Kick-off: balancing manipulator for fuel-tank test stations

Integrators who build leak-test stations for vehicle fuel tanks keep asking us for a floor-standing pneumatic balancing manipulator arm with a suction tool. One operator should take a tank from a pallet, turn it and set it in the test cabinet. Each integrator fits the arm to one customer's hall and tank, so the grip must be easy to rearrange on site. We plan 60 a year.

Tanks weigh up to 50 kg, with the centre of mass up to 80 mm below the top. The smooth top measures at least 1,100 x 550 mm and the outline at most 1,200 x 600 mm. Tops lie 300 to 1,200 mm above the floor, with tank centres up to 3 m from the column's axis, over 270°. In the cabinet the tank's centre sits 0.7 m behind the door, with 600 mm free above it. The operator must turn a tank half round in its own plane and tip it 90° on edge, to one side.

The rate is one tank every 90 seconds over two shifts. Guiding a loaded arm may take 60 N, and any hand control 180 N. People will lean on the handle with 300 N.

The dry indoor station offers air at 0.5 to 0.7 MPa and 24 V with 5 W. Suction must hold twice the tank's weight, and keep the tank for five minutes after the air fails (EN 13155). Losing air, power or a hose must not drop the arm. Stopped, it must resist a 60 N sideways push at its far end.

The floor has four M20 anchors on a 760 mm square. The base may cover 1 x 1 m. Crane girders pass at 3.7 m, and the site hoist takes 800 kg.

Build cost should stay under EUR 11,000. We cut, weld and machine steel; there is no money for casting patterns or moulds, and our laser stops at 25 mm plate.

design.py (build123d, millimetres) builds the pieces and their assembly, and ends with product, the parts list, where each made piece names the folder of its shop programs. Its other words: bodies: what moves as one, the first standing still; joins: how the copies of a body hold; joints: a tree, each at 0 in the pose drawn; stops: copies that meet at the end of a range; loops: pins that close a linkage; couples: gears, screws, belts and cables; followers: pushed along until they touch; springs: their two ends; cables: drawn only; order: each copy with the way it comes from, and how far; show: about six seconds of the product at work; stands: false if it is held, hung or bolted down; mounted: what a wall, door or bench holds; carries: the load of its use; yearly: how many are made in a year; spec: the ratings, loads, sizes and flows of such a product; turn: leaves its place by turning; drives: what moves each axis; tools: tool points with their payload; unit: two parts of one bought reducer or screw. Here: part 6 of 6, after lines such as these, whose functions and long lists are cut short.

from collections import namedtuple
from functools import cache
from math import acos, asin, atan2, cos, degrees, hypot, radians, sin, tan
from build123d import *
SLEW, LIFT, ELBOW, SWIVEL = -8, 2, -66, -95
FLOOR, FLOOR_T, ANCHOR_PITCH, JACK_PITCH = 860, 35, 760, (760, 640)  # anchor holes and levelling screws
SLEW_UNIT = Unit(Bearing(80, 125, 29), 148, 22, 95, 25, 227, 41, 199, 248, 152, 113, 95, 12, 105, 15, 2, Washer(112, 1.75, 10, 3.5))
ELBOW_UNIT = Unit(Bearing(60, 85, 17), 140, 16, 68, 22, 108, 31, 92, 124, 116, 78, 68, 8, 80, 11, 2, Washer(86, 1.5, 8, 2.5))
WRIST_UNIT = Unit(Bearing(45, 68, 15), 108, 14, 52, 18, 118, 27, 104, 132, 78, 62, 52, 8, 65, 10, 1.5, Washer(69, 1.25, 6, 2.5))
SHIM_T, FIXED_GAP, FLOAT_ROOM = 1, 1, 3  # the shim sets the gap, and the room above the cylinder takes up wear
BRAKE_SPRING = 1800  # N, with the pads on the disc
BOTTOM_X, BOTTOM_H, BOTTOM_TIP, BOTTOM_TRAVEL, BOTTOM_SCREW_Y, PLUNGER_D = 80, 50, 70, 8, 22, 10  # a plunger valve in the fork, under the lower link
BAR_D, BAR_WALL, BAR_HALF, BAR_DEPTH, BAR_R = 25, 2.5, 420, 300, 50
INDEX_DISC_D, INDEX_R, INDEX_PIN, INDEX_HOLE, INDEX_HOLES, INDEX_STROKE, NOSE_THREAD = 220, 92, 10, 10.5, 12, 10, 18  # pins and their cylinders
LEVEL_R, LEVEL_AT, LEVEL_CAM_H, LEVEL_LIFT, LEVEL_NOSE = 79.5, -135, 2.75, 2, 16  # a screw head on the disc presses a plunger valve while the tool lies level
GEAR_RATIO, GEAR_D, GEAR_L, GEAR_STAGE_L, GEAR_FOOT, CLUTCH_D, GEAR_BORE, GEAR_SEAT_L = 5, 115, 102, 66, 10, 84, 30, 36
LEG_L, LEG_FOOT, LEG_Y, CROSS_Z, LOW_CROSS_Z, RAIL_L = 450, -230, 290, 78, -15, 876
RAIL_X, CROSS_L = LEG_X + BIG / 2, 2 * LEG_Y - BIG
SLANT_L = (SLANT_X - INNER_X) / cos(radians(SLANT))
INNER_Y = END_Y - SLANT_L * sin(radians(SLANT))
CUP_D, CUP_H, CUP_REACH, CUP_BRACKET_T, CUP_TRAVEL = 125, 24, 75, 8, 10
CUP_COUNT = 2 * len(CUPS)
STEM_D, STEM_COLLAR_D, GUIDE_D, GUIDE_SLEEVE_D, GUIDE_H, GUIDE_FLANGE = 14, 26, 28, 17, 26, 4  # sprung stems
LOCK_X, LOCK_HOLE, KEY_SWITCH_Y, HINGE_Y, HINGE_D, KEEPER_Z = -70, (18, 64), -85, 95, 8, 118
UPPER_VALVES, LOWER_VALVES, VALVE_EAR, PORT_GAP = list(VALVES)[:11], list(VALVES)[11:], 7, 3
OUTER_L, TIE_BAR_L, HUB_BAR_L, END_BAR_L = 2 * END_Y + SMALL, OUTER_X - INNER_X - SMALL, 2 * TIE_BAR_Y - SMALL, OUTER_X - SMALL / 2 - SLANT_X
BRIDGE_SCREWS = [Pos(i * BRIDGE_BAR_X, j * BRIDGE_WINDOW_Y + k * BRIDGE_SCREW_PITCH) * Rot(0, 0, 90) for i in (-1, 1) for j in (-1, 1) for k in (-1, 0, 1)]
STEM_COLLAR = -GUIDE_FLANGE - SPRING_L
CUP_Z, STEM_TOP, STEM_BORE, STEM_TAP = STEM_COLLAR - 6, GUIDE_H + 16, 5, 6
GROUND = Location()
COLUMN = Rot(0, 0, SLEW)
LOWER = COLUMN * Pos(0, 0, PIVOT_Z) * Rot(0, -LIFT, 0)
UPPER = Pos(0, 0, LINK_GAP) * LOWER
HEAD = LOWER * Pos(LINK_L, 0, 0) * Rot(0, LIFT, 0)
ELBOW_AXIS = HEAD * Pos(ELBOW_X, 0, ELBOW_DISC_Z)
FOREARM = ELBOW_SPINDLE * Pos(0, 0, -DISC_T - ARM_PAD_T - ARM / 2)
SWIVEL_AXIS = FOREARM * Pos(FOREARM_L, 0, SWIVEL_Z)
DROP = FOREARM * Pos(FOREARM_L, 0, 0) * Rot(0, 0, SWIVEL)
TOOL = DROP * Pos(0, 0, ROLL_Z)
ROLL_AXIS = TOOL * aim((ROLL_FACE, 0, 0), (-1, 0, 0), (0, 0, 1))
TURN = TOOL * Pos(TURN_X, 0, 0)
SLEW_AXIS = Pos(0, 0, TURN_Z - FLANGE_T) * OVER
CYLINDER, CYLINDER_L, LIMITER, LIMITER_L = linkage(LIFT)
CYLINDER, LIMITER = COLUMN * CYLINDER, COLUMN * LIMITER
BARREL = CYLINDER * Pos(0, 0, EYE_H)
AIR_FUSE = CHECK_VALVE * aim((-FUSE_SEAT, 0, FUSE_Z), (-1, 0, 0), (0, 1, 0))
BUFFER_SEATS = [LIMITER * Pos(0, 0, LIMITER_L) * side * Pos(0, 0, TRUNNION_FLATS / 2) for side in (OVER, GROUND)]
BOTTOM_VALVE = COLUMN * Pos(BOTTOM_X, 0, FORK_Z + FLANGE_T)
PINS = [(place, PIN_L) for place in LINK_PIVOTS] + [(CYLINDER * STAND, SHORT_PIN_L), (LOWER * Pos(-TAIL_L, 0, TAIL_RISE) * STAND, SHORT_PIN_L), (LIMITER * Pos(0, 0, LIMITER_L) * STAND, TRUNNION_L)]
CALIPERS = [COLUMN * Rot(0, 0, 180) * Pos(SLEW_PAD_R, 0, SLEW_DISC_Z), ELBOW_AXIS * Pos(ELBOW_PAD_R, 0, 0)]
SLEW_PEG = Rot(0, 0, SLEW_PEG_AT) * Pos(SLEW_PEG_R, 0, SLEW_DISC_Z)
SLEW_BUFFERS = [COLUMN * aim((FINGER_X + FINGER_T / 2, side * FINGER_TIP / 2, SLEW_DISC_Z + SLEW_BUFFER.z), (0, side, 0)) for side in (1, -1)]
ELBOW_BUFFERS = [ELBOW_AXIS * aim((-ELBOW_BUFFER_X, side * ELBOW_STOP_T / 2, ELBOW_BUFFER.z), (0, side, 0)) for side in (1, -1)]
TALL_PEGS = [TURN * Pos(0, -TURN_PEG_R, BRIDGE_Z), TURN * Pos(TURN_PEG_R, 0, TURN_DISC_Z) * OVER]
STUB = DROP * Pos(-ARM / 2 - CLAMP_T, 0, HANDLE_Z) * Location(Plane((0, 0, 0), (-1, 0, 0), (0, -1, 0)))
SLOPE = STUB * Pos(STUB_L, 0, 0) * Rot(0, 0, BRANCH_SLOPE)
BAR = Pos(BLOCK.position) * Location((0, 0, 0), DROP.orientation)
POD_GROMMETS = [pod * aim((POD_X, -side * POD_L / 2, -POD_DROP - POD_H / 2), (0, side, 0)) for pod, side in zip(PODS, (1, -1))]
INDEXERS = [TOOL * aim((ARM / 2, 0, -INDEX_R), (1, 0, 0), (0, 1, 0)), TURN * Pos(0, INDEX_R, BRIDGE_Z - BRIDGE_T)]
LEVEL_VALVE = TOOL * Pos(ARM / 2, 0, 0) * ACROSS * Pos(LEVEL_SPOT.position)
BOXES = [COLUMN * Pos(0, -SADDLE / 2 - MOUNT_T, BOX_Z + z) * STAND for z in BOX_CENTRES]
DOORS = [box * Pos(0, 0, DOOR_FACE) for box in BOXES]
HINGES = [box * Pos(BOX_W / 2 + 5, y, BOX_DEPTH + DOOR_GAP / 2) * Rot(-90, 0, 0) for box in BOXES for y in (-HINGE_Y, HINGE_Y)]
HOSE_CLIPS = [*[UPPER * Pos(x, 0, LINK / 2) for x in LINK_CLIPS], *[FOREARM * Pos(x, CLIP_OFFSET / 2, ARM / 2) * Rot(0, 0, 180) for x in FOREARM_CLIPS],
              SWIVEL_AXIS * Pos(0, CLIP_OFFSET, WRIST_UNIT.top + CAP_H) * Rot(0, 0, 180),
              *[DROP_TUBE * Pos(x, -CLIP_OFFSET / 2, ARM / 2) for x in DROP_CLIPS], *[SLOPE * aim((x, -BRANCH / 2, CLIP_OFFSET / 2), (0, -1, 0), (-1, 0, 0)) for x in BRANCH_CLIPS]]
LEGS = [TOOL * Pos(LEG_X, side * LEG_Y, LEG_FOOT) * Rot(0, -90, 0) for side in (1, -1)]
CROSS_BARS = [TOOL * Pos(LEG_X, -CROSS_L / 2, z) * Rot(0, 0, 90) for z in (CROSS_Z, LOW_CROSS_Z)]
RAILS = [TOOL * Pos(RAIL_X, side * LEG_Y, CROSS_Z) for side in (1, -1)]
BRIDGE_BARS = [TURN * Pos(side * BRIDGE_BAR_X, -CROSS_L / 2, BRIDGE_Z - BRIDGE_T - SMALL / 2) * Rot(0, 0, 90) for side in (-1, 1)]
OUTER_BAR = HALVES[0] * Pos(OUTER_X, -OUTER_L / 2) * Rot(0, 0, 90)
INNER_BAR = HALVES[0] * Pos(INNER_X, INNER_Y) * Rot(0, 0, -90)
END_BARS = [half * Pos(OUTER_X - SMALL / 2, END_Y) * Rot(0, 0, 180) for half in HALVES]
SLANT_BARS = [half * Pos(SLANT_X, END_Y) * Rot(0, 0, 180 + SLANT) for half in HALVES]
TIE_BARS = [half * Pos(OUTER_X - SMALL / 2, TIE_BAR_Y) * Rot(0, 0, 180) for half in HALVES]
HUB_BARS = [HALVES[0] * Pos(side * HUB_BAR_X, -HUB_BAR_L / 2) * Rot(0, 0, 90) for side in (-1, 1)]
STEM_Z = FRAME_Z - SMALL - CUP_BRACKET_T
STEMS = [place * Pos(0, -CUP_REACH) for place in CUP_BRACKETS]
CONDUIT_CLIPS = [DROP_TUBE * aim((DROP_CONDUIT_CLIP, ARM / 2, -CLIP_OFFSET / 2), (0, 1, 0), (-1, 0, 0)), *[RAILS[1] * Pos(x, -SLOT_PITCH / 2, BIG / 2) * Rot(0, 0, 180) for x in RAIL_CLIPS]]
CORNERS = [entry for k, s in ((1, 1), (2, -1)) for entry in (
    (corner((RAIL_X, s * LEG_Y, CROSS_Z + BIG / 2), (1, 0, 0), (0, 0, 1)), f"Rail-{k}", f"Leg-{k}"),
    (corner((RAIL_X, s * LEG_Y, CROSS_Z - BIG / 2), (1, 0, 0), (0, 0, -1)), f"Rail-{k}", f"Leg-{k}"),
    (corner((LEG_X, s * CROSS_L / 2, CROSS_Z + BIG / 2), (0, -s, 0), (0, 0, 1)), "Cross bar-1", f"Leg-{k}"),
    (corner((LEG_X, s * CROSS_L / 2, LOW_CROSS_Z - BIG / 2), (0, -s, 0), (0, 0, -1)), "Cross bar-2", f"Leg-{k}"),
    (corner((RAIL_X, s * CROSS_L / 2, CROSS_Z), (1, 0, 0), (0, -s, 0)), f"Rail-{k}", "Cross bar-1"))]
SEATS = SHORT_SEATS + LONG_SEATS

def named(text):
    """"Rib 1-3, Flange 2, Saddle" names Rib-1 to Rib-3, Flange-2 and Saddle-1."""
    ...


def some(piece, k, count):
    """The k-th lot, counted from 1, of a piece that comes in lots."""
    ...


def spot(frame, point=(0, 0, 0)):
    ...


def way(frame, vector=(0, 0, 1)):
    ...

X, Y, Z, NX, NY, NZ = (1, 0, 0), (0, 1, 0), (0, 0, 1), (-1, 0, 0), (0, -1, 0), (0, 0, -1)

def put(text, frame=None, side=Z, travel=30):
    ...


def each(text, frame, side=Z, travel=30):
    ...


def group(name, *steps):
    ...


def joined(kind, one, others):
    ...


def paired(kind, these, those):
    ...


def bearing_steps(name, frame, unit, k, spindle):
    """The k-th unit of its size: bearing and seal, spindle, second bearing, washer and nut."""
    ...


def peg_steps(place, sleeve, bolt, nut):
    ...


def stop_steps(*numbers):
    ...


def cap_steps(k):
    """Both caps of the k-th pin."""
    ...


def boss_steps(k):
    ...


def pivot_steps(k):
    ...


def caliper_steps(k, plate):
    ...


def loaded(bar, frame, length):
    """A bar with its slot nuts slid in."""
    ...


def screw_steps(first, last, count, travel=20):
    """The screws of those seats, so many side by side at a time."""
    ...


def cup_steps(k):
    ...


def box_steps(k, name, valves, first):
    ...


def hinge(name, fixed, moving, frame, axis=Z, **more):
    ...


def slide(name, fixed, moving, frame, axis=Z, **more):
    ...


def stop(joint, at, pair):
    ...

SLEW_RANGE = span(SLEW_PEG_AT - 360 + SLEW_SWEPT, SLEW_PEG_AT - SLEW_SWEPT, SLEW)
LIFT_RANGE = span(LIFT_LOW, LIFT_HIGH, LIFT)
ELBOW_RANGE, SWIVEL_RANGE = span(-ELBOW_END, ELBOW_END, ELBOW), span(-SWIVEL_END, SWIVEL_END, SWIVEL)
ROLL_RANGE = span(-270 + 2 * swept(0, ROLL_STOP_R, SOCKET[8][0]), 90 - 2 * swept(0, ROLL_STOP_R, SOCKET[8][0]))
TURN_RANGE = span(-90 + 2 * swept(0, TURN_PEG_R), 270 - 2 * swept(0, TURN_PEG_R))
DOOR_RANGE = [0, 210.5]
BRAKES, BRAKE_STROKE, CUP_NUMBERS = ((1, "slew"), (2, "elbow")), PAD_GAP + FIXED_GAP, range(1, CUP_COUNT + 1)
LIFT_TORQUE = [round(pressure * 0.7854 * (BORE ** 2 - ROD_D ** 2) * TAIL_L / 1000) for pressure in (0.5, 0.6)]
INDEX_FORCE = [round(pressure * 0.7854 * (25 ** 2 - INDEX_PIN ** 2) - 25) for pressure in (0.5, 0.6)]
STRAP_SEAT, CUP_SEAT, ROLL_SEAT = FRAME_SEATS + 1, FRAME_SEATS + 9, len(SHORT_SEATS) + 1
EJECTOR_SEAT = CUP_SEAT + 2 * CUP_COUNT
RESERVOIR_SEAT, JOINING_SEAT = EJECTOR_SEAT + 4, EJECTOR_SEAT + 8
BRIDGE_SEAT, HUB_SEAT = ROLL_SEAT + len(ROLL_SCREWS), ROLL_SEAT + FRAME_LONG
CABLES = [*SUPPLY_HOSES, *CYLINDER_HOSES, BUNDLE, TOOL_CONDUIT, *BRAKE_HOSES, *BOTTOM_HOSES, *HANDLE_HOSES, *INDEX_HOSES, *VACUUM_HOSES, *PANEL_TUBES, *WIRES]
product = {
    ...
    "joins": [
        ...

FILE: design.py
        *[join for other in ("Caliper shelf", "Caliper jaw", "Shoe guide") for join in paired("weld", "Caliper back 1-2", f"{other} 1-2")], *paired("glue", "Brake pad 1-4", "Caliper jaw 1-2, Brake shoe 1-2"),
        *paired("glue", "Lift buffer 1-2", "Buffer seat 1-2"), *paired("glue", "Lift buffer 1-2", "Buffer washer 1-2"),
        *joined("weld", "Forearm", "Forearm end, Forearm pad, Forearm rib 1-4, Wrist housing 1, Swivel finger"), *joined("weld", "Forearm pad", "Forearm rib 1-4"),
        *joined("weld", "Drop tube", "Drop flange, Drop foot"), *joined("weld", "Branch stub", "Branch plate, Branch"), *joined("weld", "Handle block", "Branch, Handlebar 1-2"), *joined("weld", "Handlebar 1", "Handlebar 2"),
        *[join for end in ("Button box end 1-2", "Button box inner end 1-2") for other in ("Button box 1-2", "Bar sleeve 1-2", "Handlebar 1-2") for join in paired("weld", end, other)], *joined("weld", "Handle block", "Bar collar 1-2"),
        *joined("weld", "Wrist housing 2", "Roll carrier, Gear flange"), *joined("weld", "Roll plate", "Roll disc"), *joined("weld", "Turn hub", "Turn disc"), *joined("weld", "Turn shaft", "Shaft flange"),
        *joined("weld", "Upper box", "Lock keeper 1, Hinge pin half 1-2"), *joined("weld", "Lower box", "Lock keeper 2, Hinge pin half 3-4"),
        *joined("weld", "Upper door", "Hinge door half 1-2"), *joined("weld", "Lower door", "Hinge door half 3-4"),
        *joined("press", "Slew housing", "Slew bearing cup 1-2, Slew seal"), *joined("press", "Elbow housing", "Elbow bearing cup 1-2, Elbow seal"),
        *joined("press", "Wrist housing 1", "Wrist bearing cup 1-2, Wrist seal 1"), *joined("press", "Wrist housing 2", "Wrist bearing cup 3-4, Wrist seal 2"),
        *paired("press", "Slew spindle, Elbow spindle, Swivel spindle, Roll spindle", "Slew bearing cone 1, Elbow bearing cone 1, Wrist bearing cone 1, Wrist bearing cone 3"),
        *[join for k in range(1, 5) for join in joined("press", f"Link boss {k}", some("Link bearing outer", k, 2))], *joined("press", "Turn housing", "Turn bearing outer 1-2"),
        *joined("press", "Flange 1", "Dowel 1-2"), *joined("press", "Turning flange", "Dowel 3-4"), *joined("press", "Top flange", "Dowel 5-6"), *joined("press", "Trunnion", "Limiter bush"),
        *paired("press", "Profile cap 1-6, Small profile cap", "Leg 1, Leg 1, Leg 2, Leg 2, Rail 1-2, Outer bar"),
        *joined("snap", "Upper box", "Grommet 1"), *joined("snap", "Lower box", "Grommet 2, Wide grommet, Small grommet"), *paired("snap", "Button box inner end 1-2", "Handle grommet 1-2"),
    ],
    "joints": [
        hinge("slew", "pedestal", "column", GROUND, range=SLEW_RANGE),
        hinge("lift", "column", "lower link", LOWER, NY, range=LIFT_RANGE),
        hinge("upper pivot", "column", "upper link", UPPER, NY),
        hinge("head pivot", "lower link", "head", HEAD, NY),
        hinge("cylinder foot", "column", "barrel", CYLINDER, NY),
        slide("stroke", "barrel", "rod", BARREL),
        hinge("limiter foot", "barrel", "limiter", LIMITER, NY),
        slide("limiter slide", "limiter", "trunnion", PINS[6][0], Y),
        # The elbow is free at any swivel; it folds right in only with the tool turned clear of the column
        hinge("elbow", "head", "forearm", ELBOW_AXIS, range=ELBOW_RANGE, after={"swivel": -SWIVEL}),
        hinge("swivel", "forearm", "drop tube", SWIVEL_AXIS, range=SWIVEL_RANGE, holds_by=named("Drag pad, Stop disc")),
        slide("roll index", "drop tube", "roll pin", INDEXERS[0], NZ, range=[0, INDEX_STROKE]),
        hinge("roll", "drop tube", "tool frame", TOOL, X, range=ROLL_RANGE, after={"roll index": INDEX_STROKE}, holds_by=named("Roll gear output, Roll gearbox")),
        hinge("roll wheel", "drop tube", "roll wheel", TOOL, X),
        slide("turn index", "tool frame", "turn pin", INDEXERS[1], NZ, range=[0, INDEX_STROKE]),
        hinge("turn", "tool frame", "cup frame", TURN, range=TURN_RANGE, after={"turn index": INDEX_STROKE}, holds_by=named("Turn index pin, Turn disc")),
        # The shoe's thrust on the disc lifts its caliper; released, the caliper sinks back onto its posts.
        *[joint for (k, axis), body in zip(BRAKES, ("column", "head")) for joint in (
            slide(f"{axis} float", body, f"{axis} caliper", CALIPERS[k - 1], range=[0, FIXED_GAP], holds_by="load"),
            slide(f"{axis} brake", f"{axis} caliper", f"{axis} shoe", CALIPERS[k - 1], NZ, range=[0, BRAKE_STROKE], after={f"{axis} float": FIXED_GAP}))],
        slide("bottom valve", "column", "bottom plunger", BOTTOM_VALVE, NZ, range=[0, BOTTOM_TRAVEL]),
        slide("level valve", "drop tube", "level plunger", LEVEL_VALVE, NZ, range=[-LEVEL_LIFT, LEVEL_LIFT]),
        *[slide(f"cup {k}", "cup frame", f"cup {k}", place, range=[0, CUP_TRAVEL]) for k, place in enumerate(STEMS, 1)],
        *[joint for k, box in ((0, "upper"), (1, "lower")) for joint in (
            hinge(f"{box} door", "column", f"{box} door", HINGES[2 * k], range=DOOR_RANGE, after={f"{box} lock": 90}),
            hinge(f"{box} lock", f"{box} door", f"{box} cam", DOORS[k] * Pos(LOCK_X, 0, 0), holds_by=named(f"Lock cam {k + 1}, Door lock {k + 1}")))],
    ],
    "couples": [{"follows": "roll wheel", "drive": "roll", "ratio": GEAR_RATIO, "between": named("Roll gear input, Roll gear output"), "unit": True}],
    "followers": [{"joint": "bottom valve", "between": named("Bottom plunger, Lower link"), "toward": -1}, {"joint": "level valve", "between": named("Level plunger, Level cam screw"), "toward": -1}],
    "loops": [{"between": bodies, "at": spot(place), "axis": way(place)} for bodies, place in (
        (["upper link", "head"], PINS[3][0]), (["rod", "lower link"], PINS[5][0]), (["trunnion", "lower link"], PINS[6][0]))],
    "stops": [
        stop("slew", SLEW_RANGE[0], "Slew buffer 2, Slew stop sleeve"), stop("slew", SLEW_RANGE[1], "Slew buffer 1, Slew stop sleeve"),
        stop("lift", LIFT_RANGE[0], "Buffer washer 2, Limiter nut 3"), stop("lift", LIFT_RANGE[1], "Buffer washer 1, Limiter nut 1"),
        stop("elbow", ELBOW_RANGE[0], "Elbow buffer 2, Elbow stop block"), stop("elbow", ELBOW_RANGE[1], "Elbow buffer 1, Elbow stop block"),
        stop("swivel", SWIVEL_RANGE[0], "Swivel finger, Stop sleeve 2"), stop("swivel", SWIVEL_RANGE[1], "Swivel finger, Stop sleeve 1"),
        *[stop("roll", at, "Roll stop screw 1-2") for at in ROLL_RANGE], *[stop("turn", at, "Tall stop sleeve 1-2") for at in TURN_RANGE],
        *[entry for k, axis in BRAKES for disc in [f"{axis.title()} disc"] for entry in (
            stop(f"{axis} float", 0, f"Caliper shelf {k}, Guide post {4 * k}"), stop(f"{axis} float", FIXED_GAP, f"Brake pad {k}, {disc}"), stop(f"{axis} brake", BRAKE_STROKE, f"Brake pad {k + 2}, {disc}"))],
        *[stop(f"cup {k}", at, f"Cup guide {k}, {other}") for k in CUP_NUMBERS for at, other in ((0, f"Stem washer {k}"), (CUP_TRAVEL, f"Cup stem {k}"))],
    ],
    "springs": [{"copy": f"Cup spring-{k}", "from": ["cup frame", spot(place, (0, 0, -GUIDE_FLANGE))], "to": [f"cup {k}", spot(place, (0, 0, STEM_COLLAR))]} for k, place in enumerate(STEMS, 1)],
    "drives": [
        {"joint": "lift", "by": named("Lift cylinder, Lift rod"), "rated": LIFT_TORQUE[0], "peak": LIFT_TORQUE[1], "speed": 22},
        *[{"joint": f"{axis} brake", "by": named(f"Brake cylinder {k}, Brake piston {k}"), "rated": BRAKE_SPRING, "peak": BRAKE_SPRING, "speed": 50} for k, axis in BRAKES],
        *[{"joint": f"{axis.lower()} index", "by": named(f"{axis} index cylinder, {axis} index pin"), "rated": INDEX_FORCE[0], "peak": INDEX_FORCE[1], "speed": 100} for axis in ("Roll", "Turn")],
    ],
    "tools": [{"on": "Hub plate-1", "at": spot(TURN, (0, 0, STEM_Z + CUP_Z - CUP_H)), "payload_kg": 50}],
    "cables": CABLES,
    "order": [
        put("Floor plate"), put("Levelling screw 1-4", GROUND, Z, 40),
        group("pedestal", put("Base plate"), put("Pedestal tube", GROUND), put("Gusset 1-4", GROUND), put("Flange 1", GROUND), *each("Rib 1-4", GROUND, NZ)),
        put("@pedestal", GROUND), put("Base bolt 1-8", GROUND, Z, 55),
        group("slew housing", put("Slew housing"), put("Housing flange", GROUND, NZ), put("Slew disc", GROUND, Z, 145)),
        group("turning flange", put("Turning flange"), put("Slew finger", GROUND, NZ), put("Finger rib", GROUND, NZ, 110)),
        group("slew unit", put("@slew housing"), *bearing_steps("Slew", SLEW_AXIS, SLEW_UNIT, 1, "Slew spindle"), put("Grease nipple", GROUND, Y), *peg_steps(SLEW_PEG, "Slew stop sleeve", "Slew stop bolt", "Slew stop nut"),
              put("@turning flange", GROUND, Z, 140), *[put(f"Slew buffer {k}", place, Z, 14) for k, place in enumerate(SLEW_BUFFERS, 1)], put("Slew screw 1-8", GROUND, Z, 40)),
        put("Dowel 1-2", GROUND), put("@slew unit", GROUND), *each("Flange bolt 1-8", GROUND, NZ, 55), *each("Flange nut 1-8", GROUND, Z, 22),
        group("column", put("Column tube"), put("Flange 2", GROUND, NZ), put("Top flange", GROUND), *each("Rib 5-7", GROUND), *each("Rib 8-11", GROUND, NZ), put("Saddle 1-2", COLUMN, NY, 90), put("Saddle 3-4", COLUMN, Y, 90),
              put("Bracket web", COLUMN, NX), put("Bracket top", COLUMN, NX), put("Foot lug 1-2", GROUND), put("Box mount", COLUMN, NY), put("Tank mount", COLUMN, Y), put("Air unit strap", COLUMN, X)),
        put("Dowel 3-4", GROUND), put("@column", GROUND), *each("Flange bolt 17-22", GROUND, Z, 52), *each("Flange nut 17-22", GROUND, NZ, 22),

        *caliper_steps(1, "Slew caliper plate"), put("@caliper 1", COLUMN, NX, 110), *each("Caliper bolt 1-2", GROUND, Z, 62), put("Flange nut 23-24", GROUND, NZ, 22),
        group("fork", put("Fork flange"), put("Fork cheek 1", GROUND), put("Cheek tie 1-3", COLUMN, Y), put("Fork cheek 2", COLUMN, Y), put("Fork rib 1-4", GROUND)),
        put("Dowel 5-6", GROUND), put("@fork", GROUND), put("Flange bolt 9-16", GROUND, Z, 52), *each("Flange nut 9-16", GROUND, NZ, 22),
        put("Bottom valve, Bottom plunger", GROUND, Z, 30), put("Bottom valve screw 1-2", GROUND, Z, 20),
        group("lower link weldment", put("Lower link"), put("Link boss 1", LOWER, NX), put("Link boss 3", LOWER, X), put("Tail plate 1", LOWER, NY), put("Tail plate 2", LOWER, Y)),
        group("lower link", put("@lower link weldment"), *boss_steps(1), *boss_steps(3)),
        put("@lower link", LOWER, X, 560), *pivot_steps(1),
        group("upper link weldment", put("Upper link"), put("Link boss 2", UPPER, NX), put("Link boss 4", UPPER, X)),
        group("upper link", put("@upper link weldment"), *boss_steps(2), *boss_steps(4)),
        put("@upper link", UPPER, X, 160), *pivot_steps(2),
        group("head weldment", put("Elbow housing"), put("Elbow finger", HEAD, NX), put("Head cheek 1", HEAD, NY), put("Cheek tie 4", HEAD, Y), put("Head cheek 2", HEAD, Y)),
        group("head", put("@head weldment"), *[put(f"Elbow buffer {k}", place, Z, 12) for k, place in enumerate(ELBOW_BUFFERS, 1)], *bearing_steps("Elbow", ELBOW_AXIS, ELBOW_UNIT, 1, "Elbow spindle"),
              put("Elbow collar", GROUND), put("Cheek screw 1-4", HEAD, NY, 15), put("Cheek screw 5-8", HEAD, Y, 15)),
        put("@head", HEAD, X, 110), *pivot_steps(3), *pivot_steps(4),
        group("trunnion", put("Trunnion"), put("Limiter bush", LIMITER)), put("@trunnion", LOWER, NY, 110), *cap_steps(7),
        *[step for k, seat in enumerate(BUFFER_SEATS, 1) for step in (
            group(f"buffer {k}", put(f"Buffer seat {k}"), put(f"Lift buffer {k}", seat), put(f"Buffer washer {k}", seat)), put(f"@buffer {k}", seat, Z, 60), put(some("Buffer screw", k, 2), seat, Z, 50))],
        group("limit rod", put("Limit rod"), *[put(text, LIMITER, NZ, 180) for text in ("Limiter nut 1", "Limiter nut 2", "Limiter nut 5", "Rod end")]),
        put("@limit rod", LIMITER, NZ, 350), put("Limiter nut 3", LIMITER, Z, 130), put("Limiter nut 4", LIMITER, Z, 130),
        group("limiter foot", put("Limiter foot"), put("Limiter lug 1-2", BARREL)),
        group("cylinder", put("Lift cylinder, Lift rod"), put("Rear eye", BARREL, NZ), put("Eye screw 1-4", BARREL, NZ, 45), put("Rod nut", BARREL, Z, 80), put("Knuckle", BARREL, Z, 60),
              put("Silencer, Load check valve", BARREL, Y), put("Air fuse", AIR_FUSE, Z, 15), put("@limiter foot", BARREL), put("Limiter screw 1-2", BARREL, Z, 40)),
        put("@cylinder", COLUMN, NX, 150), put("Cylinder pin 1", COLUMN, NY, 110), *cap_steps(5), put("Knuckle spacer 1-2", LOWER, Z, 70), put("Cylinder pin 2", COLUMN, NY, 110), *cap_steps(6),
        put("Limiter bolt", COLUMN, NY, 85), put("Limiter locknut", COLUMN, Y, 40),
        group("forearm weldment", put("Forearm"), put("Forearm end", FOREARM, NX), put("Forearm pad", FOREARM), put("Forearm rib 1-4", FOREARM, NZ), put("Wrist housing 1", FOREARM, X), put("Swivel finger", FOREARM, NZ)),
        group("forearm", put("@forearm weldment"), *bearing_steps("Wrist", SWIVEL_AXIS, WRIST_UNIT, 1, "Swivel spindle"), put("Swivel cap", FOREARM), put("Cap screw 1-6", FOREARM)),
        group("elbow disc", put("Elbow disc"), put("Elbow stop block", GROUND), put("Stop block screw 1-2", GROUND, NZ)),
        put("@elbow disc", GROUND, NZ), put("@forearm", GROUND, NZ), put("Elbow screw 1-4", GROUND, NZ, 50),
        *caliper_steps(2, "Elbow caliper plate"), put("@caliper 2", HEAD, X, 130), put("Elbow lid screw 1-4", GROUND, Z, 45),
        group("stop disc", put("Stop disc"), *stop_steps(1, 2)),
        group("drop tube", put("Drop tube"), put("Drop flange", GROUND), put("Drop foot", GROUND, NZ)),
        put("Drag spring", GROUND, NZ, 45), put("Drag pad", GROUND, NZ), put("@stop disc", GROUND, NZ), put("@drop tube", GROUND, NZ), *each("Swivel screw 1-4", GROUND, NZ, 35),
        *[step for k, side in ((1, NY), (2, Y)) for step in (
            group(f"button box {k}", put(f"Button box {k}"), put(f"Button box end {k}, Button box inner end {k}", BAR, Z, 70), put(f"Bar sleeve {k}", BAR, Z, 45)),
            group(f"half bar {k}", put(f"Handlebar {k}"), put(f"@button box {k}", BAR, side, 350), put(f"Bar collar {k}", BAR, side, 65)))],
        group("handle weldment", put("Branch plate"), put("Branch stub", STUB, X), put("Branch", SLOPE, X), put("Handle block", SLOPE, X), put("@half bar 1", BAR, Y, 50), put("@half bar 2", BAR, NY, 50)),
        group("lid 1", put("Button lid 1"), put("Push button 1-4", BAR, Z, 50), put("Panel nut 1-4", BAR, NZ, 50)),
        group("lid 2", put("Button lid 2"), put("Push button 5, Latching button 1-2, Stop button", BAR, Z, 50), put("Panel nut 5-8", BAR, NZ, 50)),
        put("@handle weldment", DROP, NX), put("Clamp plate 1", DROP, X), put("Clamp bolt 1-4", DROP, X, 85),
        *[put(f"Handle grommet {k}", place, NZ, 14) for k, place in enumerate(POD_GROMMETS, 1)], *[{"put": [f"@lid {k}"], "path": [spot(Location((0, 0, 0), BAR.orientation), (-4, 0, 0)), [0, 0, 75]]} for k in (1, 2)], put("Lid screw 1-8", BAR),
        group("roll carrier", put("Roll carrier"), put("Wrist housing 2", TOOL, NX), put("Gear flange", TOOL, NX)),
        group("roll weldment", put("Roll plate"), put("Roll disc", TOOL, NX)),
        group("roll plate", put("@roll weldment"), put("Roll stop screw 2, Level cam screw", TOOL, NX)),
        group("roll unit", put("@roll carrier"), put("Roll stop screw 1", TOOL, X), put("Roll index cylinder, Roll index pin", TOOL, NX, 35), put("Level valve, Level plunger", TOOL, NX, 28),
              *bearing_steps("Wrist", ROLL_AXIS, WRIST_UNIT, 2, "Roll spindle"), put("Roll key", ROLL_AXIS, X, 10), put("Roll gearbox, Roll gear output, Roll gear input", ROLL_AXIS, Z, 55), put("Gear screw 1-8", ROLL_AXIS)),
        put("@roll unit", TOOL, NZ, 100), put("Clamp plate 2", TOOL, Y, 90), put("Clamp bolt 5-8", TOOL, NX, 85),
        put("Wheel key", ROLL_AXIS, X, 10), put("Roll handwheel", ROLL_AXIS, Z, 100), put("Wheel washer", ROLL_AXIS), put("Wheel screw", ROLL_AXIS),
        put("@roll plate", TOOL, X), put("Roll screw 1-4", TOOL, X),
        *[loaded(f"{bar}-{k}", frame, length) for bar, frames, length in (
            ("Leg", LEGS, LEG_L), ("Cross bar", CROSS_BARS, CROSS_L), ("Rail", RAILS, RAIL_L), ("Bridge bar", BRIDGE_BARS, CROSS_L), ("Inner bar", [INNER_BAR], 2 * INNER_Y), ("Outer bar", [OUTER_BAR], OUTER_L),
            ("End bar", END_BARS, END_BAR_L), ("Slant bar", SLANT_BARS, SLANT_L), ("Tie bar", TIE_BARS, TIE_BAR_L), ("Hub bar", HUB_BARS, HUB_BAR_L)) for k, frame in enumerate(frames, 1)],
        group("tool frame", put("@leg-1"), put("@cross bar-1", TOOL, NY), put("@cross bar-2", TOOL, NY), put("@leg-2", TOOL, NY), put("Leg screw 1-4", TOOL, Y, 85), put("Leg screw 5-8", TOOL, NY, 85),
              put("@rail-1", TOOL, X), put("@rail-2", TOOL, X), put("Leg screw 9-12", TOOL, NX, 85),
              *[step for k, (place, *_) in enumerate(CORNERS, 1) for step in (put(f"Corner bracket {k}", place, (1, 0, 1)), *screw_steps(4 * k - 3, 4 * k, 2, 50))],
              put("@bridge bar-1", TOOL, Z, 60), put("@bridge bar-2", TOOL, Z, 60), put("Bridge screw 1-2", TOOL, Y, 85), put("Bridge screw 3-4", TOOL, NY, 85),
              put("Bridge plate", TOOL), *screw_steps(BRIDGE_SEAT, HUB_SEAT - 1, len(BRIDGE_SCREWS)), put("Profile cap 1, Profile cap 3", TOOL, NZ), put("Profile cap 2, Profile cap 4", TOOL), put("Profile cap 5-6", TOOL, X),
              put("Turn housing", TOOL, Z, 65), put("Turn housing screw 1-4", TOOL), *peg_steps(TALL_PEGS[0], "Tall stop sleeve 1", "Tall stop bolt 1", "Stop nut 3"),
              put("Turn index cylinder, Turn index pin", TOOL, NZ, 60), put("Nose nut", TOOL, Z, 50),
              put("Turn bearing inner 1, Turn bearing outer 1", TOOL, NZ), put("Turn spacer", TOOL, Z, 80), put("Turn bearing inner 2, Turn bearing outer 2", TOOL)),
        put("@tool frame", TOOL, X), *screw_steps(ROLL_SEAT, BRIDGE_SEAT - 1, 8),
        *[step for k in CUP_NUMBERS for step in cup_steps(k)],
        group("turn shaft", put("Shaft flange"), put("Turn shaft", TURN)),
        group("cup frame", put("@hub bar-1"), put("@tie bar-1", TURN, Y), put("@hub bar-2", TURN, NY), put("@tie bar-2", TURN, NY), put("Core screw 1-2", TURN, Y, 65), put("Core screw 3-4", TURN, NY, 65),
              put("@outer bar-1", TURN, X), put("@inner bar-1", TURN, NX), put("@end bar-1", TURN), put("@end bar-2", TURN), put("Core screw 5-8", TURN, X, 65), put("Core screw 9-10", TURN, NX, 65),
              put("@slant bar-1", TURN), put("@slant bar-2", TURN), put("Corner strap 1-2", TURN), *screw_steps(STRAP_SEAT, CUP_SEAT - 1, 8), put("Small profile cap", TURN, NY),
              *[put(f"@cup {k}", TURN, NZ, 60) for k in CUP_NUMBERS], *screw_steps(CUP_SEAT, EJECTOR_SEAT - 1, 2 * CUP_COUNT), put("Ejector 1-2", TURN), *screw_steps(EJECTOR_SEAT, RESERVOIR_SEAT - 1, 4),
              put("Vacuum reservoir 1-2", TURN, Z, 70), *screw_steps(RESERVOIR_SEAT, JOINING_SEAT - 1, 2), put("Vacuum gauge 1-2", TURN), put("Joining plate 1-4", TURN), *screw_steps(JOINING_SEAT, ROLL_SEAT - 1, 16),
              put("Hub plate", TURN), *screw_steps(HUB_SEAT, len(SEATS), 4), put("@turn shaft", TURN), put("Hub screw 1-4", TURN)),
        group("index disc weldment", put("Turn hub"), put("Turn disc", TURN, NZ)),
        group("index disc", put("@index disc weldment"), *peg_steps(TALL_PEGS[1], "Tall stop sleeve 2", "Tall stop bolt 2", "Stop nut 4")),
        put("@cup frame", TURN, NZ, 190), put("Turn key", TURN, X, 10), put("@index disc", TURN, Z, 115), put("Turn handwheel", TURN, Z, 55), put("Turn locknut", TURN), put("Conduit union", TURN),
        *box_steps(1, "Upper", UPPER_VALVES, 1), *box_steps(2, "Lower", LOWER_VALVES, 2 * len(UPPER_VALVES) + 1),
        *[step for k, box in enumerate(BOXES, 1) for step in (
            put(f"@box {k}", box), put(f"Grommet {k}", box, Y if k == 1 else NY, 10), put(some("Panel spacer", k, 4), box), put(f"@panel {k}", box, Z, 90), put(some("Box screw", k, 4), box))],
        put("Wide grommet", GROUND, Z, 12), put("Small grommet", GROUND, NZ, 10), put("Gland", GROUND, NZ, 12), put("Gland nut", GROUND, Z, 9), put("Lamp, Lamp lens", GROUND, Z, 20), put("Panel nut 10", GROUND, NZ, 15),
        *[{"put": [f"@door {k}"], "path": [[0, 0, 30], spot(COLUMN, (0, -50, 0))]} for k in (2, 1)],
        put("Air tank", COLUMN, Y), put("Tank screw 1-4", COLUMN, Y), put("Air unit", COLUMN, X), *each("Air unit screw 1-2", COLUMN, X, 70),
        *[put(f"{piece} {k}", place, Z, 12) for k, place in enumerate(HOSE_CLIPS, 1) for piece in ("Hose clip", "Clip screw")],
        *[put(text, place, Z, 12) for k, place in enumerate(CONDUIT_CLIPS, 1) for text in (f"Conduit clip {k}", f"Clip screw {len(HOSE_CLIPS) + k}")],
        put("Air plug", GROUND), put("Supply plug", GROUND),
    ],
    "show": [
        {"move": {"lift": -26, "swivel": -8}, "seconds": 1.2},
        {"move": {f"cup {k}": 6 for k in CUP_NUMBERS}, "seconds": 0.3},
        {"move": {"lift": 12, "turn index": INDEX_STROKE, **{f"cup {k}": 0 for k in CUP_NUMBERS}}, "seconds": 1.2},
        {"move": {"slew": 40, "elbow": 30, "swivel": 60, "turn": 180}, "seconds": 1.5},
        {"move": {"turn index": 0, "roll index": INDEX_STROKE, "slew float": FIXED_GAP, "slew brake": BRAKE_STROKE, "elbow float": FIXED_GAP, "elbow brake": BRAKE_STROKE}, "seconds": 0.3},
        {"move": {"roll": 60}, "seconds": 0.9},
        {"move": {"roll": 0}, "seconds": 0.8},
        {"move": {"turn index": INDEX_STROKE, "roll index": 0, "slew float": 0, "slew brake": 0, "elbow float": 0, "elbow brake": 0}, "seconds": 0.3},
        {"move": {"slew": 0, "elbow": 0, "swivel": 0, "lift": 0, "turn": 0}, "seconds": 1.4},
        {"move": {"turn index": 0}, "seconds": 0.2},
    ],
    "carries": [{"on": ["Hub plate-1"], "newtons": 490}],
    "stands": False,
    "mounted": ["Floor plate-1"],
    "spec": {"grams": 740000, "volts": 24, "watts": 5,
             "mates": [["Floor plate-1", f"holes {ANCHOR_PITCH}"]],
             "loads": [{"on": "Handlebar-1", "newtons": 300, "way": list(NZ), "at": spot(BAR, (-BAR_DEPTH, BAR_HALF / 2, 0))}],
             "flows": [{"of": "air", "bar": 0.85, "in": spot(STEMS[0], (0, 0, CUP_Z - 16)), "out": spot(STEMS[0], (0, 0, STEM_TOP + 11)), "bore": 2}]},
}
